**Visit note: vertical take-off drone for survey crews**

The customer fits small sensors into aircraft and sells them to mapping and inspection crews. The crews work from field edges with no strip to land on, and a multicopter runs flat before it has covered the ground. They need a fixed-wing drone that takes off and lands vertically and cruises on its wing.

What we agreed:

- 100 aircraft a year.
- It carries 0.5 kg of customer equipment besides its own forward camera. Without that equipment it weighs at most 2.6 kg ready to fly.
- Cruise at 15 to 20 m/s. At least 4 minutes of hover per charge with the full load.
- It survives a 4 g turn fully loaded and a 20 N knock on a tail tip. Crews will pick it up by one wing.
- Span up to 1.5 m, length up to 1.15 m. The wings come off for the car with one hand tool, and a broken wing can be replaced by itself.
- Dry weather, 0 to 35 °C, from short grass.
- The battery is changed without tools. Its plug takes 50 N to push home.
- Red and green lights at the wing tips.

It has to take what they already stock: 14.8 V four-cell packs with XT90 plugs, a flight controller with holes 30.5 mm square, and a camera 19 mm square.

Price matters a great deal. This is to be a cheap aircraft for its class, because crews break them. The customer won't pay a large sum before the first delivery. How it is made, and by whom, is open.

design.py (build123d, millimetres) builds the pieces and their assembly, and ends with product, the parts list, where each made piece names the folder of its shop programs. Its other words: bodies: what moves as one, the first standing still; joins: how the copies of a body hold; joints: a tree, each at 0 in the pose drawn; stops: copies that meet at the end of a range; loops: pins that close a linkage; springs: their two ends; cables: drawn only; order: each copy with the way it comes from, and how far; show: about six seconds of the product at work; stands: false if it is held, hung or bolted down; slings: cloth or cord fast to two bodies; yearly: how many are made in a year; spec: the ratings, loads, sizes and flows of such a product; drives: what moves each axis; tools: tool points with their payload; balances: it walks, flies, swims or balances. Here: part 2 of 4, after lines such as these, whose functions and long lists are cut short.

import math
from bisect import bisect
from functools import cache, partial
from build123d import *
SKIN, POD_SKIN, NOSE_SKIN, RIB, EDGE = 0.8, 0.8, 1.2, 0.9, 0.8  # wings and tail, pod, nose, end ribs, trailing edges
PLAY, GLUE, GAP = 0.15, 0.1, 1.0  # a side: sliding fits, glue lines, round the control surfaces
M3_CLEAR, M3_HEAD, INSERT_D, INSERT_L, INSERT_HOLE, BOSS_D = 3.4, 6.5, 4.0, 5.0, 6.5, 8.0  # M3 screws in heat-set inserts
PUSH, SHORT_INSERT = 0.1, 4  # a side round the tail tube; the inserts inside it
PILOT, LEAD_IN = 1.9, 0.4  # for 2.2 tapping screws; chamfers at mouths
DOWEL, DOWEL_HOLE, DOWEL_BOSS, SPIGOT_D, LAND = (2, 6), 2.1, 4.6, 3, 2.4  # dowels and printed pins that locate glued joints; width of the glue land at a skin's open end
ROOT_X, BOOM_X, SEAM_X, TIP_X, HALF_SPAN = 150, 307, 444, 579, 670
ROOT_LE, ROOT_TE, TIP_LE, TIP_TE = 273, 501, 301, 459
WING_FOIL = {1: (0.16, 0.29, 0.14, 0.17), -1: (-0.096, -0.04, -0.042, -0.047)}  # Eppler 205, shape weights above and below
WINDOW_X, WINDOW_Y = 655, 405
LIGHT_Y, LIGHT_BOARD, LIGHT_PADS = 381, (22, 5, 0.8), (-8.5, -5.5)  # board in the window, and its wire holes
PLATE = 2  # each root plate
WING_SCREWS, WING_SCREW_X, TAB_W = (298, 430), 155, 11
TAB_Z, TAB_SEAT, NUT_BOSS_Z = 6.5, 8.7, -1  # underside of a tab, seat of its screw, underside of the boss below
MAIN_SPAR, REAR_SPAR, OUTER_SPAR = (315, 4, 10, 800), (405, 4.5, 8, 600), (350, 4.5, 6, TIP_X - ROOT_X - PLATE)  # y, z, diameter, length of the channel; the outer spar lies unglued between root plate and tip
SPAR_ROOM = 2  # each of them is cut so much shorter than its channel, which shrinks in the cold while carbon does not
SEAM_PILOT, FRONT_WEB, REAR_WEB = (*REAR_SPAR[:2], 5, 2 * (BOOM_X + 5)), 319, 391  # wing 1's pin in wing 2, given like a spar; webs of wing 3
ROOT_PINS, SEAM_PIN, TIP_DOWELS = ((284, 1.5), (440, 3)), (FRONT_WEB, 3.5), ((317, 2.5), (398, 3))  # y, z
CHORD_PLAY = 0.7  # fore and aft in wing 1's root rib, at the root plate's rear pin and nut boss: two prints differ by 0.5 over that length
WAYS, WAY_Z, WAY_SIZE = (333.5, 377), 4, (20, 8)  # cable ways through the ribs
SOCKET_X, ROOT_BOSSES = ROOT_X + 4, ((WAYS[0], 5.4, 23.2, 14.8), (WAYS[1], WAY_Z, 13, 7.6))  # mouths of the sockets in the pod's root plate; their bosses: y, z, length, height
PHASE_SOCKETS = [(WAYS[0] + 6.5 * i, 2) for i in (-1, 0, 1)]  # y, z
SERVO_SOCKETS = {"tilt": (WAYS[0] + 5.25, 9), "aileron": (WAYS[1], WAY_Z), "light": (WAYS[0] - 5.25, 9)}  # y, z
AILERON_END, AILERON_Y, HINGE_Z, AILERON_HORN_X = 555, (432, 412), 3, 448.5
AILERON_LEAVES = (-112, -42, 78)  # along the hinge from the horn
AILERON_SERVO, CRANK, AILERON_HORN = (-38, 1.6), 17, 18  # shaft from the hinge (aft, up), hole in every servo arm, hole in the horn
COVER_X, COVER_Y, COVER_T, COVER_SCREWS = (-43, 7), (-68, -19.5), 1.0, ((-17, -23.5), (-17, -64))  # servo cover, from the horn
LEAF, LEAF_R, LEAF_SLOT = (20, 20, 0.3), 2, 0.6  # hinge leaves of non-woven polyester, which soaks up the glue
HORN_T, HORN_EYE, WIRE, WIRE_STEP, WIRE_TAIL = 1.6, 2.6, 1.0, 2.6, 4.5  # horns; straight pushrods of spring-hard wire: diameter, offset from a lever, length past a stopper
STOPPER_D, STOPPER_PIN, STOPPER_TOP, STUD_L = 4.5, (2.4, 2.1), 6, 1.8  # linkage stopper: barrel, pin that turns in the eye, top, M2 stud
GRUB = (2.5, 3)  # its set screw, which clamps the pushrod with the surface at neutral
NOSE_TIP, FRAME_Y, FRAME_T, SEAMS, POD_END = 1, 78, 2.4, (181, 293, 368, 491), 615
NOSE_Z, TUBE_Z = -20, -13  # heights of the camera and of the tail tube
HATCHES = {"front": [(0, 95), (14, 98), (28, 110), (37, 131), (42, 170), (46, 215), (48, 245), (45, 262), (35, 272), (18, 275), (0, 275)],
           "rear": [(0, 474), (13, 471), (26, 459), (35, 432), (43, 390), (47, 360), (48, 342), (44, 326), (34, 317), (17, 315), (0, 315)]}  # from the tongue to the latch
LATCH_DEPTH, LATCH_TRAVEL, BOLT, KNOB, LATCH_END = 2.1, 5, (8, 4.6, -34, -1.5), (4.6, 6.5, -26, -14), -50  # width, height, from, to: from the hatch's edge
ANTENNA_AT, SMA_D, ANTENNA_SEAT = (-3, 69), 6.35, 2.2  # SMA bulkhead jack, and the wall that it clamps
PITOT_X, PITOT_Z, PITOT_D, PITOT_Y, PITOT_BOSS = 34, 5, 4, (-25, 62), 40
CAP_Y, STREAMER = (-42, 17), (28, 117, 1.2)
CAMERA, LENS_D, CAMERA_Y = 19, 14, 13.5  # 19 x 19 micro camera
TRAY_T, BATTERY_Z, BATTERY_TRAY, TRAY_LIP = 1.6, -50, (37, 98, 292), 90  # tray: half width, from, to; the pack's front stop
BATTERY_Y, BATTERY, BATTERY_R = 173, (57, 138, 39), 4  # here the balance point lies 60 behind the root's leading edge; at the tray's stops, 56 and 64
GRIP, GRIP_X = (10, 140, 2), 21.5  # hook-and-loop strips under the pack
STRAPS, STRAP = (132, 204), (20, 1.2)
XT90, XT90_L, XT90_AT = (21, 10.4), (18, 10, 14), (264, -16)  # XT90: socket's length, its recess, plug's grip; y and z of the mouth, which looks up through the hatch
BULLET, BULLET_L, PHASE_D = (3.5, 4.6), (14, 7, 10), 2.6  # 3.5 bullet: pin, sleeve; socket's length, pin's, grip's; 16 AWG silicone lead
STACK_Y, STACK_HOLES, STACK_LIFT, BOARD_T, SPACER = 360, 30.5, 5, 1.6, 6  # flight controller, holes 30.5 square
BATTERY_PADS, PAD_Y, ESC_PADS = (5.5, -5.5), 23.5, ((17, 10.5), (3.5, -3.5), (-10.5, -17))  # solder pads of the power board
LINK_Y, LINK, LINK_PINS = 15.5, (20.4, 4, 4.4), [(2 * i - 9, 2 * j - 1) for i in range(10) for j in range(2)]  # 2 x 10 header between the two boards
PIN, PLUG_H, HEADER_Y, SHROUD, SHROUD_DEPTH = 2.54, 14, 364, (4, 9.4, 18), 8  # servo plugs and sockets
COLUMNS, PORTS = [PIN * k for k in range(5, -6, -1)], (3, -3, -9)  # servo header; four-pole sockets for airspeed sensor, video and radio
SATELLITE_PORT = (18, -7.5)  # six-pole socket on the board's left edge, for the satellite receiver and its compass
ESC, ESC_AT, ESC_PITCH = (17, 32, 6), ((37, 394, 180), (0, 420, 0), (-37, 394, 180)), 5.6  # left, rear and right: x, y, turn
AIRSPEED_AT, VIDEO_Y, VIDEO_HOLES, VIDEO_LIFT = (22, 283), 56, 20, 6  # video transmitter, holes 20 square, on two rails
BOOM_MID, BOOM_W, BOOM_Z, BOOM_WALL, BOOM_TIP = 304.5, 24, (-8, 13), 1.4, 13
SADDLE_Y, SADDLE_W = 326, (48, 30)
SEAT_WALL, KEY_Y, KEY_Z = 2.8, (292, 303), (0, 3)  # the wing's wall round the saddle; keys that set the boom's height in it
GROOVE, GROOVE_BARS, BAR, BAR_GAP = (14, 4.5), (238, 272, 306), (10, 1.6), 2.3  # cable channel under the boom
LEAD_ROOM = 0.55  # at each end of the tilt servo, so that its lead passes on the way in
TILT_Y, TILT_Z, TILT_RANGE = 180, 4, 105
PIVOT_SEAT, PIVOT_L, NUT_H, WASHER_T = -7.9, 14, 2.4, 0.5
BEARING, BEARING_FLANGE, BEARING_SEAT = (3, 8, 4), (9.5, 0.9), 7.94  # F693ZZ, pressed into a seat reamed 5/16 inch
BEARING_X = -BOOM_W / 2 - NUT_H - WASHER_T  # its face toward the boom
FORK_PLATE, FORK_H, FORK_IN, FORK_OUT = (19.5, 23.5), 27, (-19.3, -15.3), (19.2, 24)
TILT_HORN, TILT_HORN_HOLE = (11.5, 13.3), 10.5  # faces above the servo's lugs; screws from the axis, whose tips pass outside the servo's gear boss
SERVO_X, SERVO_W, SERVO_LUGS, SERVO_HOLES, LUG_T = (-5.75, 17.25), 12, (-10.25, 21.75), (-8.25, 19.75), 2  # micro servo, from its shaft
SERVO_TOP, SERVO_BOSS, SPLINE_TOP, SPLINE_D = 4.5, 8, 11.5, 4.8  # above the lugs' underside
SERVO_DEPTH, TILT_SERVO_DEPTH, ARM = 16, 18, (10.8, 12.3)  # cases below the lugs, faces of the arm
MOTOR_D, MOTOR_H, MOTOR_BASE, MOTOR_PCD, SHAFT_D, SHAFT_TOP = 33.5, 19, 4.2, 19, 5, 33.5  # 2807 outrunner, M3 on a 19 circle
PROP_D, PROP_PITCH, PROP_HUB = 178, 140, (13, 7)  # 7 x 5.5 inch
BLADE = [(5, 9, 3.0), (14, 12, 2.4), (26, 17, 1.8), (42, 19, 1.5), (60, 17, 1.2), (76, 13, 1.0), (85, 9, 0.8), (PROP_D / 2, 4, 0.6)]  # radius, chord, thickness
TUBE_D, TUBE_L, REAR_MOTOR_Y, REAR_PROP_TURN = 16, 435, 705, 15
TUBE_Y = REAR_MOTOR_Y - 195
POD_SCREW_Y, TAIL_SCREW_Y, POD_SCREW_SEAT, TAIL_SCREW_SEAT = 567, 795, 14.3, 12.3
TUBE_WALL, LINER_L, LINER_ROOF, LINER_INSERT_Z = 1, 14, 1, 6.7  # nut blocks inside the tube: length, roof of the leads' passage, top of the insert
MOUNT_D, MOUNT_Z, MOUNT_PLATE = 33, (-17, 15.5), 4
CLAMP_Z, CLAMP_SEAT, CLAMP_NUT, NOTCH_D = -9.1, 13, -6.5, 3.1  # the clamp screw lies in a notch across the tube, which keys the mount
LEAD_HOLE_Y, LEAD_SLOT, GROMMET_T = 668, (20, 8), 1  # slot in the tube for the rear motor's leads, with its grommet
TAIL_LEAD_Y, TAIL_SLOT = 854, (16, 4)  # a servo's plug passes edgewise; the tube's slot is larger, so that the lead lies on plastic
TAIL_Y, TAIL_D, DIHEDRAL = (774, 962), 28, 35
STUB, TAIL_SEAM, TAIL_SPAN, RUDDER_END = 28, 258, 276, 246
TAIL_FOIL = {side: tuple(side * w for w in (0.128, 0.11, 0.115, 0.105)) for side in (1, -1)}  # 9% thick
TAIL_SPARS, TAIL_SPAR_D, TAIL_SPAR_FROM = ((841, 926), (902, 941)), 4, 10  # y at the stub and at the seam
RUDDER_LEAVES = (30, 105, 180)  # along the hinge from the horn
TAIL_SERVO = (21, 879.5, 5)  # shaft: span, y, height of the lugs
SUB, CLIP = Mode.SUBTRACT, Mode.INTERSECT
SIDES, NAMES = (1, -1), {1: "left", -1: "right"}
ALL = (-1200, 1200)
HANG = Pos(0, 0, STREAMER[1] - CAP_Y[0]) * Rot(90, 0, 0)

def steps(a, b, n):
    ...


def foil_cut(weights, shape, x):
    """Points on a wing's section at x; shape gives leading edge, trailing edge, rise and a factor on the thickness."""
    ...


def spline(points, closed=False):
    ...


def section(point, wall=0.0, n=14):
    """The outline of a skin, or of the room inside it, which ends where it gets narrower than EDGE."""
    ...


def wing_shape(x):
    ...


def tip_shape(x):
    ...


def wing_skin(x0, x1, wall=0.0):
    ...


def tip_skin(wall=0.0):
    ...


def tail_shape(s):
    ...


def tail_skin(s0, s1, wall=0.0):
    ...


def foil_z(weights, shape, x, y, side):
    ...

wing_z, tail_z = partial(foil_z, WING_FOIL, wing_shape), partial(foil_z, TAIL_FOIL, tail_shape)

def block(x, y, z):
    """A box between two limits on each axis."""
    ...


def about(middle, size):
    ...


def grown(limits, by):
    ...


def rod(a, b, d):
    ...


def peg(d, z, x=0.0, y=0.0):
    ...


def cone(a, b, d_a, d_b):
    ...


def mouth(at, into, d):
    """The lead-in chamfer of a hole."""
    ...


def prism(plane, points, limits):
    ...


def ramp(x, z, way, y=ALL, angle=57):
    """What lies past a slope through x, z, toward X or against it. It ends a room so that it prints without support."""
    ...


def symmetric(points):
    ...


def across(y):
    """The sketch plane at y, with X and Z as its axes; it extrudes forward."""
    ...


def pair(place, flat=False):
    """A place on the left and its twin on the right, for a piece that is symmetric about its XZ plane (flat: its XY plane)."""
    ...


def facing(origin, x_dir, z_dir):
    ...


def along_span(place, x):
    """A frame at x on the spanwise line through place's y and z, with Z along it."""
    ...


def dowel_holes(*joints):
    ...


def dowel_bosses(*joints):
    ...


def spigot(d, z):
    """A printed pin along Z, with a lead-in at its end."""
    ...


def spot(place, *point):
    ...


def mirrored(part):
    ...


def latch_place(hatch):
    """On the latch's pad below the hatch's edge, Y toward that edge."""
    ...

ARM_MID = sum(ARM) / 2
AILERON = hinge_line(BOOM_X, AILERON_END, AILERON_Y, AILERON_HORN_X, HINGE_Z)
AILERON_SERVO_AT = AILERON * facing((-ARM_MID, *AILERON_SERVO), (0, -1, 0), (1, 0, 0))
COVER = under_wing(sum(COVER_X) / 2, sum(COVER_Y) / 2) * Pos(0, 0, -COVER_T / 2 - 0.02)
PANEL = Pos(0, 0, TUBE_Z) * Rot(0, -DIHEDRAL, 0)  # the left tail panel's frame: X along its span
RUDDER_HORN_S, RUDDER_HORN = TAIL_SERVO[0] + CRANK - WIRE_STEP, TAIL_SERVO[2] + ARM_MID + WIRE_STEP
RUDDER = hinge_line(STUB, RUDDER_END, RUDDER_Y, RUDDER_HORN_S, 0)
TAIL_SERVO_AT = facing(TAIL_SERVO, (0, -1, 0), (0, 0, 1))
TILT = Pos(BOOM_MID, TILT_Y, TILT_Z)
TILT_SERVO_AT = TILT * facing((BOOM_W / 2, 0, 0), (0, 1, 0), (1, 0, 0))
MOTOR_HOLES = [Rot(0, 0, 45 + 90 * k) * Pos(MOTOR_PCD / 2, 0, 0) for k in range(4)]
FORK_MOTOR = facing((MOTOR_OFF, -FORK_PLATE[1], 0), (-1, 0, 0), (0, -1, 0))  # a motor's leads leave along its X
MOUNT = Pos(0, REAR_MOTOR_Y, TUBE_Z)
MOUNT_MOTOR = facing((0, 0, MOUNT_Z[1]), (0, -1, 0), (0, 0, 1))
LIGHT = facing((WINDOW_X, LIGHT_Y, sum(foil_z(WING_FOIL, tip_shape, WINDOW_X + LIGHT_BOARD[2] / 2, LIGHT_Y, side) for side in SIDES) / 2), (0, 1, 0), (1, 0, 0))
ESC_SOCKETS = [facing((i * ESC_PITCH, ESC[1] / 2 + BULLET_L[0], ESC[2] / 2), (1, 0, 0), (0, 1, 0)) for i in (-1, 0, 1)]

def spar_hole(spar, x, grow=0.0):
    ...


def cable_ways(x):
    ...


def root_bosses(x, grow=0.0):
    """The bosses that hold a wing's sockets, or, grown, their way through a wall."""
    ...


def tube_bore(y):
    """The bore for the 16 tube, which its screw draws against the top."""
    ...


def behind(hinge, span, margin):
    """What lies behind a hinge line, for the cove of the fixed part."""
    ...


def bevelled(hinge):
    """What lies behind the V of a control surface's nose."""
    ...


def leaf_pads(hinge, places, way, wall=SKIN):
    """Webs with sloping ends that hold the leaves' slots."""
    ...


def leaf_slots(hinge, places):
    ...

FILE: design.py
def control_surface(skin, hinge, span, nose, pad, leaves, horn, foot):
    """A skin behind a solid V nose, which is its spar."""
    half, deep = HORN_T / 2 + PLAY + 1.5, foot[1] + 1.5
    gusset = facing(horn.position, Plane(horn).x_dir.cross(Vector(0, 0, 1)), (0, 0, 1)) * prism(Plane.XY, [(-half - deep - 4, -4), (half, -4), (half, deep), (-half, deep)], (-20, 20))  # holds the horn's foot
    with BuildPart() as room:
        add(skin(*grown(span, -RIB), SKIN))
        add(behind(hinge, span, -GAP - nose), mode=CLIP)
        add(leaf_pads(hinge, leaves, 1, pad), mode=SUB)
        add([gusset, ramp(span[1] - RIB, -2.5, 1)], mode=SUB)
    with BuildPart() as surface:
        add(skin(*span))
        add(bevelled(hinge), mode=CLIP)
        add(room.part, mode=SUB)
        slot = horn * block(grown(foot, PLAY), (-20, 20), about(0, HORN_T + 2 * PLAY))
        box = slot.bounding_box()  # the slot's outer face is square to the span, to print as a bridge
        add([*leaf_slots(hinge, leaves), slot, block((box.center().X, box.max.X + 0.05), (box.min.Y, box.max.Y), (-20, 20))], mode=SUB)
    return surface.part


def horn(eye, base, foot, near, far):
    """X aft from the hinge line, Y toward the eye. near and far give the surface's faces; the foot goes through a slot."""
    with BuildPart() as plate:
        with BuildSketch():
            with BuildLine():
                Polyline((-2.2, eye - 2.2), (base[0], near(base[0]) + PLAY), (foot[0], near(foot[0]) + PLAY), (foot[0], far(foot[0])), (foot[1], far(foot[1])),
                         (foot[1], near(foot[1]) + PLAY), (base[1], near(base[1]) + PLAY), (base[1], near(base[1]) + 1.5), (1.9, eye + 2.4), close=True)
            make_face()
            with Locations((0, eye)):
                Circle(3.2)
                Circle(HORN_EYE / 2, mode=SUB)
        extrude(amount=HORN_T / 2, both=True)
    return plate.part


def pushrod(length):
    """A straight wire along X, which slides through both stoppers."""
    with BuildPart() as wire:
        with BuildSketch(Plane.YZ):
            Circle(WIRE / 2)
        extrude(amount=length)
    return wire.part


def linkage(eyes, pins):
    """The places of a linkage's two stoppers, X along the pushrod and Z along their pins; the pushrod's place and its length."""
    a, b = (eye + Vector(pin) * WIRE_STEP for eye, pin in zip(eyes, pins))
    return [facing(eye, b - a, pin) for eye, pin in zip(eyes, pins)], facing(a, b - a, pins[0]) * Pos(-WIRE_TAIL, 0, 0), round((b - a).length + 2 * WIRE_TAIL)


def collar(weights, shape, x, way):
    """Thickens a skin to a glue land at its open end x; the skin lies toward way."""
    with BuildPart() as lining:
        add(block((x - 1.5 * way, x + 4.3 * way), ALL, ALL))
        add(Solid.make_loft([section(foil_cut(weights, shape, x + step * way), wall) for step, wall in ((-2, LAND), (1, LAND), (4.5, SKIN / 2))], ruled=True), mode=SUB)
    return lining.part


def make_hinge_leaf():
    with BuildPart() as leaf:
        with BuildSketch():
            RectangleRounded(*LEAF[:2], LEAF_R)
        extrude(amount=LEAF[2] / 2, both=True)
    return leaf.part


# ---------------------------------------------------------------- wing
AILERON_HORN_AT, AILERON_FOOT = AILERON * facing((0, 0, 0), (0, 1, 0), (-1, 0, 0)), (8, 15)
AILERON_EYES = Vector(0, AILERON_SERVO[0], AILERON_SERVO[1] - CRANK), Vector(0, 0, -AILERON_HORN)
AILERON_STOPPERS, AILERON_ROD_AT, AILERON_ROD = linkage(AILERON_EYES, ((1, 0, 0), (1, 0, 0)))


def tab(y, grow, z):
    """The outline of a wing screw's tab."""
    with BuildPart() as lug:
        with BuildSketch(Plane.XY.offset(z[0])):
            with Locations((WING_SCREW_X, y)):
                Circle(TAB_W / 2 + grow)
                Rectangle(WING_SCREW_X - ROOT_X + PLATE / 2, TAB_W + 2 * grow, align=(Align.MAX, Align.CENTER))
        extrude(amount=z[1] - z[0])
    return lug.part


def root_plate(x, entries):
    """The spars' holes have a lead-in on the inner face, and with two entries on the outer one too."""
    with BuildPart() as plate:
        add(wing_skin(*x))
        add([spar_hole(MAIN_SPAR, grown(x, 1)), spar_hole(REAR_SPAR, grown(x, 1))], mode=SUB)
        add([mouth((face, y, z), (way, 0, 0), d + 2 * PLAY) for y, z, d, _ in (MAIN_SPAR, REAR_SPAR) for face, way in zip(x[:entries], SIDES)], mode=SUB)
    return plate.part


@cache
def make_pod_plate_left():
    with BuildPart() as plate:
        add(root_plate((ROOT_X - PLATE, ROOT_X), 2))
        add(root_bosses((ROOT_X - 1, SOCKET_X)))
        add([along_span(place, ROOT_X) * peg(BULLET[1] + GLUE, (-5, 5)) for place in PHASE_SOCKETS], mode=SUB)
        add([along_span(place, ROOT_X) * block(about(0, SHROUD[1] + GLUE), about(0, SHROUD[0] + GLUE), (-5, 5)) for place in SERVO_SOCKETS.values()], mode=SUB)
        add(dowel_holes("plate"), mode=SUB)
        for y in WING_SCREWS:
            add(tab(y, 0, (TAB_Z, 20)) & wing_skin(ROOT_X - 1, ROOT_X + 15, 0.05))
            add([peg(M3_CLEAR, (0, 20), WING_SCREW_X, y), peg(M3_HEAD, (TAB_SEAT, 20), WING_SCREW_X, y)], mode=SUB)
    return plate.part


@cache
def make_wing_plate_left():
    with BuildPart() as plate:
        add(root_plate((ROOT_X, ROOT_X + PLATE), 1))
        add(root_bosses(about(ROOT_X, 10), 2 * PLAY), mode=SUB)
        add([along_span(place, ROOT_X + PLATE) * spigot(SPIGOT_D, (-1, 3)) for place in ROOT_PINS])
        for y in WING_SCREWS:
            add(tab(y, 0, (NUT_BOSS_Z, TAB_Z)) & block((ROOT_X, BOOM_X), ALL, ALL))
            add([tab(y, 2 * PLAY, (TAB_Z, 20)), peg(INSERT_D, (TAB_Z - INSERT_HOLE, 20), WING_SCREW_X, y)], mode=SUB)
    return plate.part


def saddle_half(y):
    """Half the saddle's width at y."""
    le = wing_shape(BOOM_X)[0]
    return (SADDLE_W[0] + (SADDLE_W[1] - SADDLE_W[0]) * (y - le) / (SADDLE_Y - le)) / 2


def saddle(grow):
    """The outline of the boom's seat in the leading edge."""
    return Pos(BOOM_X, 0, 0) * prism(Plane.XY, symmetric([(saddle_half(ROOT_LE) + grow, ROOT_LE), (saddle_half(SADDLE_Y) + grow, SADDLE_Y + grow)]), (-30, 30))


def saddle_key(side, grow=0.0):
    """The key on one side of the saddle, or, grown, its groove."""
    (y0, y1), out = grown(KEY_Y, grow), saddle_half(KEY_Y[0]) + grow
    inner = saddle_half(y1) - 1
    corners = [(out - 0.8, y0 - 0.8), (out, y0), (out, y1), (inner, y1 + out - inner), (inner, y1 - 1)]
    return prism(Plane.XY, [(BOOM_X + side * x, y) for x, y in corners], grown(KEY_Z, grow))


def servo_pocket():
    """The room of an aileron servo, open below, and pointed to print without support."""
    (y0, y1), floor = grown([AILERON_SERVO[0] - y for y in SERVO_LUGS[::-1]], GLUE), -ARM_MID - SERVO_DEPTH - PLAY
    corners = [(4, y0), (4, y1), (floor + 2, y1), (floor - 12.5, y1 - 14.5), (floor - 12.5, y0 + 14.5), (floor + 2, y0)]
    return AILERON * prism(Plane.XY, corners, (-12, AILERON_SERVO[1] + SERVO_W / 2 + GLUE))


def spar_sleeve(spar, x0, x1, wall):
    """A spar's hole or sleeve; it ends in a point where a loose spar ends."""
    (y, z, d, length), end = spar, x1 if spar is OUTER_SPAR else min(x1, spar[3] / 2 + PLAY + 2 * wall)
    with BuildPart() as sleeve:
        add(spar_hole(spar, (x0, end), wall))
        if end < x1:
            add(cone((end, y, z), (end + d + 2 * wall, y, z), d + 2 * (PLAY + wall), 0.2))
    return sleeve.part


def wing_segment(span, bed, spars, webs, linings, cuts):
    """A skin on upright webs and spar sleeves, with a rib at the end that it is printed on and a glue land at the other."""
    reach = grown(span, 2)
    with BuildPart() as room:
        add(wing_skin(*((span[0] + RIB, span[1] + 1) if bed == 0 else (span[0] - 1, span[1] - RIB)), SKIN))
        add([block(reach, about(y, SKIN), (-30, 30)) for y in (*webs, *(spar[0] for spar in spars))], mode=SUB)
        add([spar_sleeve(spar, *reach, SKIN) for spar in spars], mode=SUB)
        for lining in (collar(WING_FOIL, wing_shape, span[1 - bed], 1 if bed else -1), *linings):
            add(lining, mode=SUB)
    with BuildPart() as segment:
        add(wing_skin(*span))
        add(room.part, mode=SUB)
        add([spar_sleeve(spar, *reach, 0) for spar in spars], mode=SUB)
        for cut in cuts:
            add(cut, mode=SUB)
    return segment.part


def boom_lead_hole():
    """Where the boom's leads enter the wing, behind the saddle."""
    return block(about(BOOM_MID - 3, GROOVE[0] + 6), (SADDLE_Y - 1, WAYS[0] + 10), (-10, 0))


def seat_lining(way):
    """The wall round the saddle, inboard (-1) or outboard (1) of the boom. It grows out of both skins, to print without support."""
    corner = Vector(BOOM_X + way * saddle_half(SADDLE_Y), SADDLE_Y, MAIN_SPAR[1])
    ahead = Vector(BOOM_X + way * saddle_half(ROOT_LE), ROOT_LE, MAIN_SPAR[1]) - corner
    side = Plane(corner, x_dir=ahead.cross(Vector(0, 0, -way)), z_dir=ahead)
    with BuildPart() as lining:
        add(prism(side, [(-40, 16), (SEAT_WALL + 13, 16), (SEAT_WALL, 0), (SEAT_WALL + 13, -16), (-40, -16)], (-20, 60)))
        add(block(ALL, (0, SADDLE_Y + 2), ALL), mode=CLIP)
    return lining.part


@cache
def make_wing_1_left():
    root = ROOT_X + PLATE
    with BuildPart() as wing:
        add(wing_segment((root, BOOM_X), 0, (MAIN_SPAR, OUTER_SPAR, REAR_SPAR), (448,), [ramp(BOOM_X - RIB, -2.5, 1, (AILERON_Y[0] - 2, ROOT_TE)), seat_lining(-1)],
                         [*(tab(y, 2 * PLAY, (NUT_BOSS_Z - 2 * PLAY, 20)) for y in WING_SCREWS), saddle(PLAY), saddle_key(-1, PLAY), boom_lead_hole()]))
        add(root_bosses(about(root, 4), 2 * PLAY), mode=SUB)
        with BuildSketch(Plane.YZ.offset(root)):  # the root plate's front pin locates it, and its rear pin sets the incidence in a slot
            with Locations(ROOT_PINS[0]):
                Circle(SPIGOT_D / 2 + GLUE)
            with Locations(ROOT_PINS[1]):
                SlotOverall(SPIGOT_D + 2 * CHORD_PLAY, SPIGOT_D + 2 * GLUE)
        extrude(amount=2 * RIB, mode=SUB)
        add(block(about(root, 4), about(WING_SCREWS[1], TAB_W + 2 * CHORD_PLAY), grown((NUT_BOSS_Z, TAB_Z), 2 * PLAY)), mode=SUB)  # the rear nut boss has the same room
        add(along_span(SEAM_PILOT, 0) * spigot(SEAM_PILOT[2], (BOOM_X - 1.5, SEAM_PILOT[3] / 2)))  # with the outer spar it locates wing 2
    return wing.part


def aileron_bay(span):
    """Linings and cuts for the aileron's cove, its leaves and its servo."""
    leaves = [x for x in AILERON_LEAVES if span[0] < AILERON_HORN_X + x < span[1]]
    cove = (BOOM_X - 5, AILERON_END + GAP)
    return [behind(AILERON, grown(cove, RIB), SKIN), *leaf_pads(AILERON, leaves, -1)], [behind(AILERON, cove, 0), *leaf_slots(AILERON, leaves), servo_pocket(), cable_ways(about(span[1], 2 * RIB + 0.4))]


@cache
def make_wing_2_left():
    linings, cuts = aileron_bay(span := (BOOM_X, SEAM_X))
    seat = AILERON * block((-ARM_MID - SERVO_DEPTH + 5, 10), COVER_Y, (-20, 20))  # of the servo and its cover's inserts
    return wing_segment(span, 1, (MAIN_SPAR, OUTER_SPAR, SEAM_PILOT), (), [*linings, seat, seat_lining(1)],
                        [*cuts, *(COVER * peg(INSERT_D, (0, COVER_T / 2 + INSERT_HOLE), *at) for at in COVER_SCREWS), saddle(PLAY), saddle_key(1, PLAY), boom_lead_hole(),
                         along_span(SEAM_PIN, SEAM_X) * peg(SPIGOT_D + 2 * GLUE, (-3.5, 1))])


@cache
def make_wing_3_left():
    linings, cuts = aileron_bay(span := (SEAM_X, TIP_X))
    with BuildPart() as wing:
        add(wing_segment(span, 1, (OUTER_SPAR,), (FRONT_WEB, REAR_WEB), [*linings, *dowel_bosses("tip"), ramp(AILERON_END + GAP + RIB, -2.5, -1) & behind(AILERON, span, SKIN)], [*cuts, *dowel_holes("tip")]))
        with Locations(along_span(SEAM_PIN, SEAM_X) * Rot(180, 0, 0)):  # with the outer spar it locates this on wing 2
            add([spigot(SPIGOT_D, (-2, 3)), cone((0, 0, -2), (0, 0, -5), SPIGOT_D, SKIN / 2)])
    return wing.part


def window_box(grow):
    return block((WINDOW_X - grow, HALF_SPAN + 5), (0, WINDOW_Y + grow), ALL)


@cache
def make_wing_tip_left():
    with BuildPart() as room:
        add(tip_skin(POD_SKIN))
        add([window_box(RIB + GLUE), *dowel_bosses("tip")], mode=SUB)
        add(block(ALL, about(WINDOW_Y + 5, SKIN), ALL), mode=SUB)
        for x, y in ((WINDOW_X, (0, WINDOW_Y + 5)), (HALF_SPAN, ALL)):
            add(ramp(x - 2.5, tip_shape(x)[2] - 1, 1, y, 45), mode=SUB)
    with BuildPart() as tip:
        add(tip_skin())
        add(room.part, mode=SUB)
        add([window_box(GLUE), cable_ways(about(TIP_X, 2 * RIB + 0.4)), *dowel_holes("tip")], mode=SUB)
        low, high = (foil_z(WING_FOIL, tip_shape, x, WINDOW_Y - 4, side) - side * (POD_SKIN + 0.6) for x, side in ((WINDOW_X + 1.2, -1), (WINDOW_X, 1)))
        add(block((WINDOW_X - 0.5, WINDOW_X + 1.2), (WINDOW_Y - 7, WINDOW_Y - RIB - PLAY), (low, high)))  # locates the window
        add(LIGHT * block(grown(LIGHT_PADS, 1), (-15, 15), (-14, 1)) & tip_skin(POD_SKIN), mode=SUB)  # for the light's leads
    return tip.part


@cache
def make_light_window_left():
    with BuildPart() as window:
        add(tip_skin())
        add(window_box(0), mode=CLIP)
        add(tip_skin(POD_SKIN) & block(ALL, (0, WINDOW_Y - RIB), ALL), mode=SUB)
    return window.part


def make_light_board():
    """Bare board of a navigation light."""
    with BuildPart() as board:
        with BuildSketch():
            Rectangle(*LIGHT_BOARD[:2])
            with Locations(*[(x, 0) for x in LIGHT_PADS]):
                Circle(0.4, mode=SUB)
        extrude(amount=LIGHT_BOARD[2])
    return board.part


@cache
def make_aileron_left():
    return control_surface(wing_skin, AILERON, (BOOM_X + GAP, AILERON_END), 2.8, 1.2, AILERON_LEAVES, AILERON_HORN_AT, AILERON_FOOT)


def make_aileron_horn():
    face = lambda side, aft: HINGE_Z - wing_z(AILERON_HORN_X, AILERON.position.Y + aft, side)
    return horn(AILERON_HORN, (5, 21), AILERON_FOOT, partial(face, -1), lambda aft: face(1, aft) - 0.2)


def make_aileron_pushrod():
    return pushrod(AILERON_ROD)


def make_servo_cover():
    """With a slot for the servo's arm."""
    with BuildPart() as cover:
        with BuildSketch():
            with Locations((sum(COVER_X) / 2, sum(COVER_Y) / 2)):
                RectangleRounded(COVER_X[1] - COVER_X[0], COVER_Y[1] - COVER_Y[0], 6)
            with Locations((0, AILERON_SERVO[0])):
                RectangleRounded(7, 22, 2, mode=SUB)
            with Locations(*COVER_SCREWS):
                Circle(M3_CLEAR / 2, mode=SUB)
        extrude(amount=COVER_T / 2, both=True)
    return cover.part


def make_pod_plate_right():
    return mirrored(make_pod_plate_left())


def make_wing_plate_right():
    return mirrored(make_wing_plate_left())


def make_wing_1_right():
    return mirrored(make_wing_1_left())


def make_wing_2_right():
    return mirrored(make_wing_2_left())


def make_wing_3_right():
    return mirrored(make_wing_3_left())


def make_wing_tip_right():
    return mirrored(make_wing_tip_left())


def make_light_window_right():
    return mirrored(make_light_window_left())


def make_aileron_right():
    return mirrored(make_aileron_left())


# ---------------------------------------------------------------- booms and motor mounts
def boom_bar(wall, y):
    with BuildPart() as bar:
        with BuildSketch(across(y[1])):
            with Locations((BOOM_MID, sum(BOOM_Z) / 2)):
                RectangleRounded(BOOM_W - 2 * wall, BOOM_Z[1] - BOOM_Z[0] - 2 * wall, 3 - wall)
        extrude(amount=y[1] - y[0])
    return bar.part


def pointed(x, y, z):
    """A channel whose front end is pointed, to print without support."""
    half = (x[1] - x[0]) / 2
    return prism(Plane.XY, [(x[0], y[1]), (x[0], y[0]), (x[0] + half, y[0] - half), (x[1], y[0]), (x[1], y[1])], z)


def boom_groove(grow):
    return pointed(about(BOOM_MID, GROOVE[0] + 2 * grow), (TILT_Y + SERVO_X[1], SADDLE_Y + 1), (BOOM_Z[0] - 1, BOOM_Z[0] + GROOVE[1] + grow))


def teardrop(x, grow, way):
    """The main spar's hole or sleeve, with a point forward (-1) or aft (1)."""
    y, z, d, _ = MAIN_SPAR
    r = d / 2 + PLAY + grow
    with BuildPart() as drop:
        with BuildSketch(Plane.YZ.offset(x[0])):
            with Locations((y, z)):
                Circle(r)
            with Locations((y + way * r / math.sqrt(2), z)):
                Rectangle(r, r, rotation=45)
        extrude(amount=x[1] - x[0])
    return drop.part


@cache
def make_boom_left():
    """A box beam with the tilt servo's slot at its tip and a saddle that continues the wing's section."""
    tip, solid_to, reach = TILT_Y - BOOM_TIP, TILT_Y + SERVO_LUGS[1] + 10, about(BOOM_X, SADDLE_W[0] + 12)
    with BuildPart() as room:
        add(wing_skin(*reach, BOOM_WALL))
        add(saddle(-BOOM_WALL), mode=CLIP)
        add(boom_bar(BOOM_WALL, (solid_to - BOOM_W / 2, WING_SCREWS[0])) & pointed(about(BOOM_MID, BOOM_W), (solid_to + BOOM_W / 2, SADDLE_Y), ALL))
        for wall in (boom_groove(1.2), teardrop(reach, 1.2, -1), teardrop(reach, 1.2, 1), block(reach, (MAIN_SPAR[0], SADDLE_Y), about(MAIN_SPAR[1], 1.2))):
            add(wall, mode=SUB)
    with BuildPart() as boom:
        add(boom_bar(0, (tip, SADDLE_Y)))
        fillet([e for e in boom.edges().group_by(Axis.Y)[0]], 2.5)
        add(wing_skin(*reach) & saddle(0))
        add(room.part, mode=SUB)
        add([saddle_key(side) for side in SIDES])
        add([boom_groove(0), teardrop(reach, 0, -1)], mode=SUB)
        tip_x, root_x = BAR_GAP / 2, GROOVE[0] / 2 + 0.5  # pairs of fingers keep the leads in, which are pressed in between them with their plugs on
        finger = [(tip_x, tip_x - BAR[0] / 2), (root_x, root_x - BAR[0] / 2), (root_x, root_x + BAR[0] / 2), (tip_x, tip_x + BAR[0] / 2)]
        add([Pos(BOOM_MID, y, BOOM_Z[0]) * prism(Plane.XY, [(side * u, v) for u, v in finger], (0, BAR[1])) for y in GROOVE_BARS for side in SIDES])
        floor = PIVOT_SEAT - BOOM_W / 2
        add(TILT_SERVO_AT * block(grown(SERVO_X, LEAD_ROOM), about(0, SERVO_W + 2 * PLAY), (floor, 1)), mode=SUB)
        add(TILT * pointed((-GROOVE[0] / 2, 3), (SERVO_X[1], SERVO_LUGS[1] + 7), (BOOM_Z[0] - TILT_Z, 4)), mode=SUB)  # the servo's plug and lead drop into the channel
        add([TILT_SERVO_AT * peg(PILOT, (-7, 1), x) for x in SERVO_HOLES], mode=SUB)
        add(TILT_SERVO_AT * peg(3.2, (-BOOM_W - 1, 0)), mode=SUB)
    return boom.part


def make_boom_right():
    return mirrored(make_boom_left())


def make_motor_fork():
    """Origin on the tilt axis in the boom's middle. One cheek runs on the bearing, the servo's horn carries the other."""
    half, face = FORK_H / 2, -FORK_PLATE[1]
    with BuildPart() as fork:
        with BuildSketch():
            with Locations((sum((FORK_IN[0], FORK_OUT[1])) / 2, face)):
                RectangleRounded(FORK_OUT[1] - FORK_IN[0], 50, 1.5, align=(Align.CENTER, Align.MIN))
            with Locations((sum((FORK_IN[1], FORK_OUT[0])) / 2, -FORK_PLATE[0])):
                RectangleRounded(FORK_OUT[0] - FORK_IN[1], 60, 2.5, align=(Align.CENTER, Align.MIN), mode=SUB)
        extrude(amount=half, both=True)
        with BuildSketch(Plane.YZ) as side:
            with Locations((face, 0)):
                Rectangle(8 - face, FORK_H, align=(Align.MIN, Align.CENTER))
            fillet(side.vertices().group_by(Axis.X)[-1], 7)
        extrude(amount=30, both=True, mode=CLIP)
        add(block((FORK_OUT[0] - 0.1, 30), (SERVO_LUGS[0] - 1, 10), about(0, SERVO_W + 0.8)), mode=SUB)  # passes over the servo as the fork is put on
        add(block((BOOM_W / 2 + TILT_HORN[0], 30), about(0, 6.3), ALL), mode=SUB)  # keys the horn
        add([rod((FORK_OUT[0] - 1, 0, z), (30, 0, z), PILOT) for z in (TILT_HORN_HOLE, -TILT_HORN_HOLE)], mode=SUB)
        shoulder = BEARING_X - BEARING[2] + BEARING_FLANGE[1]
        add([rod((-30, 0, 0), (0, 0, 0), BEARING_SEAT), rod((-30, 0, 0), (shoulder, 0, 0), BEARING_FLANGE[0] + 0.7)], mode=SUB)  # seat of an F693 bearing
        add([FORK_MOTOR * peg(8, (-6, 1)), *(FORK_MOTOR * hole * peg(M3_CLEAR, (-6, 1)) for hole in MOTOR_HOLES)], mode=SUB)
    return fork.part


def make_rear_mount():
    """A waisted block, slit below, that one screw clamps and keys on the 16 tube; origin on the tube's axis."""
    r, (low, top) = MOUNT_D / 2, MOUNT_Z
    with BuildPart() as mount:
        with BuildSketch(Plane.XZ):
            with BuildLine():
                Polyline((r, top - 3), (r, top), (0, top), (0, low), (r - 2.5, low))
                belly = ThreePointArc((r - 2.5, low), (r - 0.1, low + 8), (r - 0.8, -1.5))
                TangentArc(belly @ 1, (r, top - 3), tangent=belly % 1)
            make_face()
        revolve(axis=Axis.Z)
        with BuildSketch(Plane.XZ):  # the bore runs out in a point toward the slit, to print without support
            Circle((TUBE_D + GLUE) / 2)
            Polygon(*symmetric([(0, 0), (5.1, -6.1), (0.75, -10), (0.75, low - 1)]), align=None)
        extrude(amount=r + 1, both=True, mode=SUB)
        add(peg(7, (top - 2, top + 1)), mode=SUB)
        for hole in MOTOR_HOLES:
            add([hole * peg(M3_CLEAR, (0, top + 1)), hole * peg(6.2, (low - 1, top - MOUNT_PLATE))], mode=SUB)
        clamp = lambda x0, x1, d: rod((x0, 0, CLAMP_Z), (x1, 0, CLAMP_Z), d)
        add([clamp(-r - 1, r + 1, M3_CLEAR), clamp(CLAMP_SEAT, r + 1, 6.3), clamp(-r - 1, CLAMP_NUT, INSERT_D), clamp(-r - 1, CLAMP_NUT - INSERT_L, 6.2)], mode=SUB)
        add(block(about(0, -2 * CLAMP_NUT - 0.6), about(0, M3_CLEAR), (CLAMP_Z, 0)), mode=SUB)  # the screw lies open to the tube's notch, with no sliver between
    return mount.part


# ---------------------------------------------------------------- tail
RUDDER_HORN_AT, RUDDER_FOOT = Pos(RUDDER.position) * facing((0, 0, 0), (0, 1, 0), (1, 0, 0)), (9, 21)
RUDDER_EYES = Vector(TAIL_SERVO) + Vector(CRANK, 0, ARM_MID), RUDDER.position + Vector(0, 0, RUDDER_HORN)
RUDDER_STOPPERS, RUDDER_ROD_AT, RUDDER_ROD = linkage(RUDDER_EYES, ((0, 0, 1), (1, 0, 0)))

def tail_spar_ends(ys, past=0.0):
    way = Vector(TAIL_SEAM - STUB, ys[1] - ys[0], 0).normalized()
    return Vector(STUB, ys[0], 0) + way * ((TAIL_SPAR_FROM - STUB) / way.X - past), Vector(TAIL_SEAM, ys[1], 0) + way * (-1.5 + 20 * past)


def tail_spar_hole(ys, grow=0.0):
    return rod(*tail_spar_ends(ys, 0.3 + grow), TAIL_SPAR_D + 2 * (PLAY + grow))


def tail_slot(span, grow=0.0):
    """The way of a tail servo's lead, in a panel's frame."""
    with BuildPart() as slot:
        with BuildSketch(Plane.YZ.offset(span[0])):
            with Locations((TAIL_LEAD_Y, 0)):
                SlotOverall(TAIL_SLOT[0] + 4 * grow, TAIL_SLOT[1] + 2 * grow)
        extrude(amount=span[1] - span[0])
    return slot.part


def make_tail_body():
    """A sleeve on the tube with a stub for each panel; the servos stand in the stubs. Origin on the tube's axis."""
    (y0, y1), r, bore, tube_end = TAIL_Y, TAIL_D / 2, TUBE_D + 2 * PUSH, TUBE_Y + TUBE_L
    stubs = pair(Rot(0, -DIHEDRAL, 0), flat=True)
    servos = pair(Rot(0, -DIHEDRAL, 0) * TAIL_SERVO_AT)
    lugs, slot_end = grown(SERVO_LUGS, 2 * PLAY), TAIL_SERVO[0] + 4
    with BuildPart() as stub_room:
        add(tail_skin(r + 1, STUB - RIB, POD_SKIN))
        add(block(ALL, (TAIL_SPARS[0][0] - 9, TAIL_SPARS[1][0] + 4), ALL), mode=SUB)
    with BuildPart() as body:
        with BuildSketch():
            with BuildLine():
                Spline((r - 3.5, y0), (r - 1.2, y0 + 4), (r, y0 + 14), tangents=((1, 1), (0, 1)))
                Line((r, y0 + 14), (r, y1 - 5))
                TangentArc((r, y1 - 5), (r - 3.5, y1), tangent=(0, 1))
                Polyline((r - 3.5, y1), (6, y1), (6, y0), (r - 3.5, y0))
            make_face()
            front, rear = (tail_spar_ends(ys)[0].Y for ys in TAIL_SPARS)
            for a, b in ((TAIL_SCREW_Y + 7, front - 5), (TAIL_LEAD_Y + 10, rear - 5), (rear + 6, tube_end)):  # hollow between sleeve and skin, but for the rings that root the spars
                Polygon((bore / 2 + RIB, a), (r - POD_SKIN, a), (r - POD_SKIN, b - 3), (bore / 4 + r / 2, b), (bore / 2 + RIB, b - 3), align=None, mode=SUB)
        revolve(axis=Axis.Y)
        add([tube_bore((y0, tube_end + PLAY)), cone((0, tube_end + PLAY, -PUSH), (0, tube_end + 3, -PUSH), bore, 11), mouth((0, y0, -PUSH), (0, 1, 0), bore)], mode=SUB)
        stub = tail_skin(r / 2, STUB) - rod((0, y0, 0), (0, y1, 0), TAIL_D - POD_SKIN) - stub_room.part
        add([place * stub for place in stubs])
        for place, servo in zip(stubs, servos):
            add([place * tail_spar_hole(ys) for ys in TAIL_SPARS], mode=SUB)
            add(servo * block(grown(SERVO_X, PLAY), about(0, SERVO_W + 2 * GLUE), (-20, 5)), mode=SUB)
            add(servo * block(lugs, about(0, SERVO_W + 2 * GLUE), (0, 5)), mode=SUB)
            add(servo * block((SERVO_X[1], SERVO_X[1] + 2.5), about(0, 6), (-20, 5)), mode=SUB)  # the lead passes here as the servo goes in
            add(place * tail_slot((0, slot_end)), mode=SUB)
            add(place * block((TAIL_SERVO[0] - SERVO_W / 2 - GLUE, slot_end), (TAIL_LEAD_Y, TAIL_SERVO[1]), about(0, TAIL_SLOT[1])), mode=SUB)  # the slot opens into the servo's pocket at its full height
        add([peg(M3_CLEAR, (0, 20), y=TAIL_SCREW_Y), peg(M3_HEAD, (TAIL_SCREW_SEAT, 20), y=TAIL_SCREW_Y)], mode=SUB)  # the screw clamps the tube's wall between this bore and the nut block
    return body.part


def make_tail_panel():
    """Serves both sides."""
    cove = (0, RUDDER_END + GAP)
    with BuildPart() as room:
        add(tail_skin(STUB - 1, TAIL_SEAM - RIB, SKIN))
        for ys in TAIL_SPARS:
            a, b = tail_spar_ends(ys, 0.5)
            add([tail_spar_hole(ys, SKIN), prism(Plane.XY, [(p.X, p.Y + dy) for p, dy in ((a, -SKIN / 2), (b, -SKIN / 2), (b, SKIN / 2), (a, SKIN / 2))], (-20, 20))], mode=SUB)
        add([behind(RUDDER, grown(cove, RIB), SKIN), *leaf_pads(RUDDER, RUDDER_LEAVES, -1)], mode=SUB)
        add(collar(TAIL_FOIL, tail_shape, STUB, 1), mode=SUB)
    with BuildPart() as panel:
        add(tail_skin(STUB + GLUE, TAIL_SEAM))
        add(room.part, mode=SUB)
        add([behind(RUDDER, cove, 0), *leaf_slots(RUDDER, RUDDER_LEAVES), *(tail_spar_hole(ys) for ys in TAIL_SPARS), *dowel_holes("tail")], mode=SUB)
    return panel.part


def make_tail_tip():
    with BuildPart() as tip:
        add(Solid.make_loft([section(foil_cut(TAIL_FOIL, tail_shape, s), 0, 12) for s in steps(TAIL_SEAM, TAIL_SPAN, 5)]))
        add(dowel_holes("tail"), mode=SUB)
    return tip.part


def make_ruddervator():
    """Serves both sides."""
    return control_surface(tail_skin, RUDDER, (STUB + GAP, RUDDER_END), 2.0, SKIN, RUDDER_LEAVES, RUDDER_HORN_AT, RUDDER_FOOT)


def make_tail_horn():
    face = lambda side, aft: tail_z(RUDDER_HORN_S, RUDDER.position.Y + aft, side)
    return horn(RUDDER_HORN, (5, 32), RUDDER_FOOT, partial(face, 1), partial(face, -1))


def make_tail_pushrod():
    return pushrod(RUDDER_ROD)


def tube(d, wall, length, lead_in=0.0):
    with BuildPart() as carbon:
        with BuildSketch():
            Circle(d / 2)
        extrude(amount=length)
        if lead_in:
            chamfer(carbon.edges().filter_by(GeomType.CIRCLE), lead_in)
        add(peg(d - 2 * wall, (0, length)), mode=SUB)
    return carbon.part


def wing_spar(spar):
    """It lies in the middle of a channel that begins at z = 0."""
    return Pos(0, 0, SPAR_ROOM / 2) * tube(spar[2], 1, spar[3] - SPAR_ROOM, LEAD_IN)


def lead_slot(grow):
    with BuildPart() as slot:
        with BuildSketch():
            with Locations((0, LEAD_HOLE_Y)):
                SlotOverall(LEAD_SLOT[0] + 2 * grow, LEAD_SLOT[1] + 2 * grow, rotation=90)
        extrude(amount=TUBE_D)
    return slot.part


def make_tail_tube():
    """Origin on its axis; drilled for its two screws, slotted for the leads and notched for the clamp screw."""
    with BuildPart() as carbon:
        add(facing((0, TUBE_Y, 0), (1, 0, 0), (0, 1, 0)) * tube(TUBE_D, TUBE_WALL, TUBE_L, LEAD_IN))
        add([peg(3.1, (0, TUBE_D), y=y) for y in (POD_SCREW_Y, TAIL_SCREW_Y)], mode=SUB)
        add([place * tail_slot((5, 10), 0.6) for place in pair(Rot(0, -DIHEDRAL, 0), flat=True)], mode=SUB)
        add([lead_slot(0), rod((-TUBE_D, REAR_MOTOR_Y, CLAMP_Z), (TUBE_D, REAR_MOTOR_Y, CLAMP_Z), NOTCH_D)], mode=SUB)
    return carbon.part


def make_grommet():
    """As it lies in the tube's slot; origin on the tube's axis."""
    round_bar = lambda d: rod((0, TUBE_Y, 0), (0, REAR_MOTOR_Y, 0), d)
    bore = TUBE_D - 2 * TUBE_WALL
    with BuildPart() as grommet:
        add(lead_slot(0.7) & round_bar(TUBE_D + 1.6))
        add(round_bar(TUBE_D) - round_bar(bore) - lead_slot(0), mode=SUB)
        add([round_bar(bore - 1.6), lead_slot(-GROMMET_T)], mode=SUB)
    return grommet.part


def screw(d, length, head, point=0.0):
    """head: the corners of its outline from the bearing face up. Shank toward -Z."""
    tip = [(d / 2, point - length), (0.2, -length)] if point else [(d / 2, 0.12 * d - length), (0.38 * d, -length)]
    with BuildPart() as bolt:
        with BuildSketch(Plane.XZ):
            with BuildLine():
                Polyline(head[2], (0, head[2][1]), (0, -length), *tip[::-1], (d / 2, 0), head[0], head[1])
                RadiusArc(head[1], head[2], -1.1 * math.dist(head[1], head[2]))
            make_face()
        revolve(axis=Axis.Z)
        with BuildSketch(Plane.XY.offset(head[2][1])):
            if d == 3:
                RegularPolygon(1.25 if head[2][1] > 2 else 1, 6, major_radius=False)
            else:
                Rectangle(2.2, 0.5)
                Rectangle(0.5, 2.2)
        extrude(amount=-1, mode=SUB)
    return bolt.part


def button_screw(length):
    return screw(3, length, [(2.85, 0), (2.85, 0.25), (1.25, 1.65)])


def nut(d, flats, height, collar=0.0):
    with BuildPart() as hexagon:
        with BuildSketch():
            RegularPolygon(flats / 2, 6, major_radius=False)
        extrude(amount=height)
        with BuildSketch(Plane.XZ):
            Polygon((0, 0), (flats / 2, 0), (flats, flats * 0.3), (flats, height - flats * 0.3), (flats / 2, height), (0, height), align=None)
        revolve(axis=Axis.Z, mode=CLIP)
        if collar:
            add(peg(flats - 0.5, (height, height + collar)))
            fillet(hexagon.edges().group_by(Axis.Z)[-1], 0.6)
        add(peg(d, (-1, 20)), mode=SUB)
    return hexagon.part


def ring(bore, d, z):
    with BuildPart() as sleeve:
        add(peg(d, z))
        add(peg(bore, z), mode=SUB)
    return sleeve.part


def make_bearing_outer():
    with BuildPart() as race:
        add([peg(BEARING[1], (0, BEARING[2])), peg(BEARING_FLANGE[0], (BEARING[2] - BEARING_FLANGE[1], BEARING[2]))])
        add([peg(4.7, (0, BEARING[2])), peg(6.8, (0, 0.3)), peg(6.8, (BEARING[2] - 0.3, BEARING[2]))], mode=SUB)
    return race.part


def servo_case(depth):
    with BuildPart() as case:
        add(block(SERVO_X, about(0, SERVO_W), (-depth, SERVO_TOP)))
        fillet(case.edges().filter_by(Axis.Z), 1)
        with BuildSketch():
            with Locations((sum(SERVO_LUGS) / 2, 0)):
                RectangleRounded(SERVO_LUGS[1] - SERVO_LUGS[0], SERVO_W - 0.4, 1)
            with Locations(*[(x, 0) for x in SERVO_HOLES]):
                Circle(1.2, mode=SUB)
        extrude(amount=LUG_T)
        add([peg(SERVO_W - 1, (SERVO_TOP, SERVO_BOSS)), peg(5.5, (SERVO_TOP, SERVO_TOP + 2), 7)])
        add(peg(SPLINE_D + 0.1, (LUG_T, SERVO_BOSS)), mode=SUB)
    return case.part


def servo_spline(z):
    teeth = [(r * math.cos(k * math.pi / 20), r * math.sin(k * math.pi / 20)) for k, r in enumerate([SPLINE_D / 2, SPLINE_D / 2 - 0.3] * 20)]
    return prism(Plane.XY, teeth, z)


def make_servo_output():
    with BuildPart() as shaft:
        add([peg(SPLINE_D, (LUG_T + 0.05, SERVO_BOSS + 0.2)), servo_spline((SERVO_BOSS + 0.2, SPLINE_TOP))])
        add(peg(2, (SPLINE_TOP - 5.5, SPLINE_TOP)), mode=SUB)
    return shaft.part


def servo_lever(faces, holes, hole, ends):
    with BuildPart() as lever:
        with BuildSketch(Plane.XY.offset(faces[0])):
            with Locations((sum(ends) / 2, 0)):
                SlotOverall(ends[1] - ends[0], 6 if ends[0] < -5 else 5.6)
            with Locations(*[(x, 0) for x in holes]):
                Circle(hole / 2, mode=SUB)
        extrude(amount=faces[1] - faces[0])
        add(peg(7, (SERVO_BOSS + 0.3, faces[1])))
        add([servo_spline((0, SPLINE_TOP)), peg(2.2, (0, 20))], mode=SUB)
    return lever.part


def make_stopper():
    """Origin in the lever's eye. The pushrod runs along X; the nut seats on the pin's shoulder and leaves it free to turn."""
    half = STOPPER_PIN[1] / 2
    with BuildPart() as stopper:
        add(peg(STOPPER_D, (half, STOPPER_TOP)))
        chamfer(stopper.edges().filter_by(GeomType.CIRCLE), 0.3)
        add([peg(STOPPER_PIN[0], (-half, half)), peg(2, (-half - STUD_L, -half))])
        add([peg(GRUB[0], (WIRE_STEP, STOPPER_TOP)), rod((-5, 0, WIRE_STEP + 0.05), (5, 0, WIRE_STEP + 0.05), WIRE + 0.1)], mode=SUB)
    return stopper.part


def plain_pin(d, z, lead_in, socket=0.0):
    """A dowel, or with a hexagon socket a set screw."""
    with BuildPart() as pin:
        add(peg(d, z))
        ends = pin.edges().filter_by(GeomType.CIRCLE).sort_by(Axis.Z)
        chamfer(ends[0] if socket else ends, lead_in)
        if socket:
            with BuildSketch(Plane.XY.offset(z[1])):
                RegularPolygon(socket / 2, 6, major_radius=False)
            extrude(amount=-1.2, mode=SUB)
    return pin.part


def make_motor_stator():
    with BuildPart() as stator:
        with BuildSketch():
            Circle(13)
            with Locations((12, 0)):
                Rectangle(6, 8)
        extrude(amount=MOTOR_BASE)
        add(peg(13, (MOTOR_BASE, 14)))
        with BuildSketch(Plane.XY.offset(6)):  # twelve wound teeth, 28 x 7
            with PolarLocations(10, 12):
                RectangleRounded(7.8, 3, 0.6)
        extrude(amount=7)
        add([peg(4.1, (0, 14)), *(hole * peg(3, (0, MOTOR_BASE)) for hole in MOTOR_HOLES)], mode=SUB)
    return stator.part


def make_motor_rotor():
    r, low = MOTOR_D / 2, MOTOR_BASE + 0.6
    with BuildPart() as bell:
        with BuildSketch(Plane.XZ):
            Polygon((0, 0.5), (2, 0.5), (2, 14.05), (5.5, 14.05), (5.5, 16), (14.3, 14.2), (14.3, low), (r, low), (r, 15), (r - 1.2, 16.2), (6, MOTOR_H - 0.6), (6, MOTOR_H),
                    (SHAFT_D / 2, MOTOR_H), (SHAFT_D / 2, SHAFT_TOP - 0.5), (2, SHAFT_TOP), (0, SHAFT_TOP), align=None)
        revolve(axis=Axis.Z)
        with BuildSketch(Plane.XY.offset(13.5)):
            with PolarLocations(0, 6):
                Polygon((7, -2.2), (13, -5.4), (14, 0), (13, 5.4), (7, 2.2), align=None)
        extrude(amount=6, mode=SUB)
    return bell.part


@cache
def make_propeller_ccw():
    sections = []
    for r, chord, thick in BLADE:
        pitch = min(math.atan(PROP_PITCH / (2 * math.pi * r)), math.radians(30))
        plane = Plane((r, 0, PROP_HUB[1] / 2), x_dir=(0, math.cos(pitch), math.sin(pitch)), z_dir=(1, 0, 0))
        nose, back, tail, face = map(plane.from_local_coords, ((chord / 2, 0), (chord / 8, 0.8 * thick), (-chord / 2, 0), (0, -0.2 * thick)))
        sections.append(Wire([spline([nose, back, tail]), spline([tail, face, nose])]))
    blade = Solid.make_loft(sections)
    with BuildPart() as propeller:
        add([peg(PROP_HUB[0] + 1, (0, PROP_HUB[1])), blade, Rot(0, 0, 180) * blade])
        add(peg(SHAFT_D + 0.05, (-1, 10)), mode=SUB)
    return propeller.part


def make_propeller_cw():
    return mirrored(make_propeller_ccw())


def unit(size, radius=1.0, details=()):
    """A boxed unit that stands on z = 0."""
    with BuildPart() as box:
        with BuildSketch():
            RectangleRounded(*size[:2], radius)
        extrude(amount=size[2])
        if details:
            add(list(details))
    return box.part


def make_battery():
    width, length, height = BATTERY
    with BuildPart() as pack:
        with BuildSketch(Plane.XZ):
            with Locations((0, height / 2)):
                RectangleRounded(width, height, BATTERY_R)
        extrude(amount=length / 2, both=True)
        add(block((-23, -9), (length / 2 - 10, length / 2 - 3), (height, height + 4)))
    return pack.part


def make_strap():
    with BuildPart() as strap:
        for grow, mode in ((STRAP[1], Mode.ADD), (0, SUB)):
            with BuildSketch(Plane.XZ) as loop:
                with Locations((0, (BATTERY[2] + GRIP[2] - TRAY_T) / 2)):
                    Rectangle(BATTERY[0] + 2 * grow, BATTERY[2] + GRIP[2] + TRAY_T + 2 * grow)
                fillet(loop.vertices().group_by(Axis.Y)[-1], BATTERY_R + grow)
            extrude(amount=STRAP[0] / 2, both=True, mode=mode)
    return strap.part


def keyed(size, y, key, wall=0.0):
    """A connector's body along Y, or the room inside its wall, with two corners cut as its key."""
    w, h = size[0] / 2 - wall, size[1] / 2 - wall
    return prism(Plane.XZ, [(-w, -h), (w - key, -h), (w, key - h), (w, h - key), (w - key, h), (-w, h)], (-y[1], -y[0]))


def make_xt90_socket():
    with BuildPart() as socket:
        add(keyed(XT90, (0, XT90_L[0]), 3))
        add(keyed(XT90, (0, XT90_L[1]), 2.5, 0.9), mode=SUB)
    return socket.part


def make_xt90_plug():
    with BuildPart() as plug:
        add([keyed(XT90, (-XT90_L[2], 0), 3), keyed(XT90, (0, XT90_L[1]), 2.5, 0.88)])
    return plug.part


def make_motor_socket():
    """A 3.5 bullet socket in its sleeve; origin in its mouth."""
    with BuildPart() as socket:
        add(peg(BULLET[1], (-BULLET_L[0], 0)))
        add(peg(BULLET[0] - 0.04, (-BULLET_L[1] - 0.5, 0)), mode=SUB)
    return socket.part


def make_speed_controller():
    socket = make_motor_socket()
    with BuildPart() as esc:
        add(unit(ESC, 1.5))
        add([block(about(x, 1.2), about(0, ESC[1] - 8), (ESC[2], ESC[2] + 2)) for x in steps(-6, 6, 4)])  # heat sink
        with Locations(*ESC_SOCKETS):
            add(socket)
    return esc.part


def make_motor_plug():
    """A 3.5 bullet plug in its sleeve."""
    with BuildPart() as plug:
        add(peg(BULLET[0], (-BULLET_L[1], 0)))
        chamfer(plug.edges().group_by(Axis.Z)[0], 0.6)
        add(peg(BULLET[1], (0, BULLET_L[2])))
    return plug.part


def stack_board(length, parts):
    with BuildPart() as board:
        with BuildSketch():
            RectangleRounded(40, length, 3)
            with GridLocations(STACK_HOLES, STACK_HOLES, 2, 2):
                Circle(1.6, mode=SUB)
        extrude(amount=BOARD_T)
        add([block(about(x, w), about(y, l), (BOARD_T, BOARD_T + h)) for x, y, w, l, h in parts])
    return board.part


def make_power_board():
    """Solder pads, current shunt, the coils and chips of three converters, and the socket that feeds the flight controller."""
    pads = [(x, -PAD_Y, 7, 5, 0.2) for x in BATTERY_PADS] + [(x, PAD_Y, 5.2, 5, 0.2) for two in ESC_PADS for x in two]
    with BuildPart() as board:
        add(stack_board(54, [*pads, (4, -14, 6, 8, 1.2), *((x, 0, 7, 7, 4) for x in (-11, 0, 11)), *((x, 9, 5, 4, 1.5) for x in (-8, 0, 8)), (0, LINK_Y, *LINK)]))
        add([block(about(x, 0.5), about(LINK_Y + y, 0.5), (BOARD_T + 1, BOARD_T + LINK[2])) for x, y in LINK_PINS], mode=SUB)
    return board.part


def make_flight_controller():
    """Processor, gyro, barometer, four sockets and a header for eleven plugs; below, the pins that plug into the power board."""
    y = HEADER_Y - STACK_Y
    pins = [(x, y + j * PIN, 0.64, 0.64, 8) for x in COLUMNS for j in (-1, 0, 1)]
    with BuildPart() as board:
        add(stack_board(40, [(0, y, 11 * PIN, 3 * PIN, PIN), *pins, *((x, -18, 5.5, 4, 3.6) for x in PORTS), (*SATELLITE_PORT, 4, 7.5, 3.6), (0, -8, 10, 10, 1.4), (11, -7, 3, 3, 1), (-11, -7, 3, 4, 1), (0, 15, 9, 7, 3.2)]))
        add(block(about(0, LINK[0]), about(LINK_Y, LINK[1]), (LINK[2] - SPACER, 0)))
        add([block(about(x, 0.5), about(LINK_Y + y, 0.5), (1.4 - SPACER, 0)) for x, y in LINK_PINS])
    return board.part


def plug_outline(grow, z):
    """A servo plug's section, with two corners cut as its key."""
    w, l = 1.25 + grow, 3.85 + grow
    return prism(Plane.XY, [(-w, -l), (w - 0.65, -l), (w, 0.65 - l), (w, l - 0.65), (w - 0.65, l), (-w, l)], z)


def make_servo_plug():
    with BuildPart() as plug:
        add(plug_outline(0, (0, PLUG_H)))
        add([block(about(0, 0.6), about(j * PIN, 0.6), (0, 6)) for j in (-1, 0, 1)], mode=SUB)
    return plug.part


def make_servo_socket():
    """The shrouded end of a servo extension lead; origin where the plug ends."""
    with BuildPart() as socket:
        add(block(about(0, SHROUD[0]), about(0, SHROUD[1]), (SHROUD_DEPTH - SHROUD[2], SHROUD_DEPTH)))
        add(plug_outline(0.05, (0, SHROUD_DEPTH)), mode=SUB)
        add([block(about(0, 0.64), about(j * PIN, 0.64), (0, 5.5)) for j in (-1, 0, 1)])
    return socket.part


def make_video_transmitter():
    """A board with holes 20 square, under a heat sink and its fan."""
    with BuildPart() as transmitter:
        with BuildSketch():
            RectangleRounded(30, 30, 3)
            with GridLocations(VIDEO_HOLES, VIDEO_HOLES, 2, 2):
                Circle(1.2, mode=SUB)
        extrude(amount=BOARD_T)
        add([block(about(x, 1), (-13, 11) if abs(x) < 7 else (-7, 7), (BOARD_T, BOARD_T + 5)) for x in steps(-12, 12, 8)])
        add(ring(16, 18, (BOARD_T + 5, BOARD_T + 11)))
        add(peg(8, (BOARD_T + 5, BOARD_T + 10)))
    return transmitter.part


def make_camera():
    """Origin on the lens's axis, on the front of its body."""
    with BuildPart() as camera:
        add(block(about(0, CAMERA), (0, CAMERA), about(0, CAMERA)))
        fillet(camera.edges().filter_by(Axis.Y), 1.5)
        add(rod((0, 0, 0), (0, NOSE_TIP - CAMERA_Y - 0.5, 0), LENS_D))
        add(Solid.make_cone(LENS_D / 2 - 1.2, 3, 1.2, Plane((0, NOSE_TIP - CAMERA_Y - 0.5, 0), z_dir=(0, 1, 0))), mode=SUB)
    return camera.part


def make_antenna():
    """On its bulkhead jack; the stem leans toward the left wing."""
    with BuildPart() as head:
        add(peg(14, (11, 23)))
        fillet(head.edges().filter_by(GeomType.CIRCLE), 3)
        add(peg(5.5, (0, 12)))
    with BuildPart() as antenna:
        with BuildSketch():
            RegularPolygon(4, 6, major_radius=False)
        extrude(amount=6)
        add([peg(SMA_D, (-6.5, 8)), Pos(0, 0, 6) * Rot(-32, 38, 0) * head.part])
    return antenna.part


def make_pitot_tube():
    with BuildPart() as pitot:
        add(rod((0, PITOT_Y[0], 0), (0, PITOT_Y[1], 0), PITOT_D))
        fillet(pitot.edges().group_by(Axis.Y)[0], 1.2)
        add(rod((0, PITOT_Y[0], 0), (0, PITOT_Y[1], 0), 1.2), mode=SUB)
    return pitot.part


def make_pitot_cap():
    with BuildPart() as cap:
        add(rod((0, CAP_Y[0], 0), (0, CAP_Y[1], 0), 8))
        fillet(cap.edges().filter_by(GeomType.CIRCLE), 1.5)
        add([rod((0, PITOT_Y[0] - 2, 0), (0, CAP_Y[1], 0), PITOT_D - 0.1), block(ALL, (CAP_Y[0], CAP_Y[0] + 6), about(0, STREAMER[2]))], mode=SUB)
    return cap.part


def make_streamer():
    width, length, thick = STREAMER
    with BuildPart() as streamer:
        with BuildSketch():
            Polygon(*symmetric([(width / 2, -length), (width / 2, -8), (4, 2), (4, 6)]), align=None)
            with Locations((0, -8)):
                Circle(1.8, mode=SUB)
        extrude(amount=thick / 2, both=True)
    return streamer.part


# ---------------------------------------------------------------- where the copies sit
def at(point):
    return [round(v, 3) for v in spot(HANG, *point)]


def way(direction):
    x, y, z = direction
    return [round(v, 4) for v in (x, -z, y)]


def flip(side, point):
    x, y, z = point
    return Vector(side * x, y, z)


DOWN = Rot(180, 0, 0)
TUBE = Pos(0, 0, TUBE_Z)
LATCHES = [latch_place(hatch) for hatch in HATCHES]
LATCH_AXIS_Z = -GLUE - PLAY - BOLT[1] / 2
PIVOT = TILT * facing((0, 0, 0), (0, 1, 0), (-1, 0, 0))  # Z runs inboard along the tilt axis
MOTORS = [*pair(TILT * FORK_MOTOR), MOUNT * MOUNT_MOTOR]
SERVOS = [*pair(TILT_SERVO_AT), *pair(AILERON_SERVO_AT), *pair(PANEL * TAIL_SERVO_AT)]
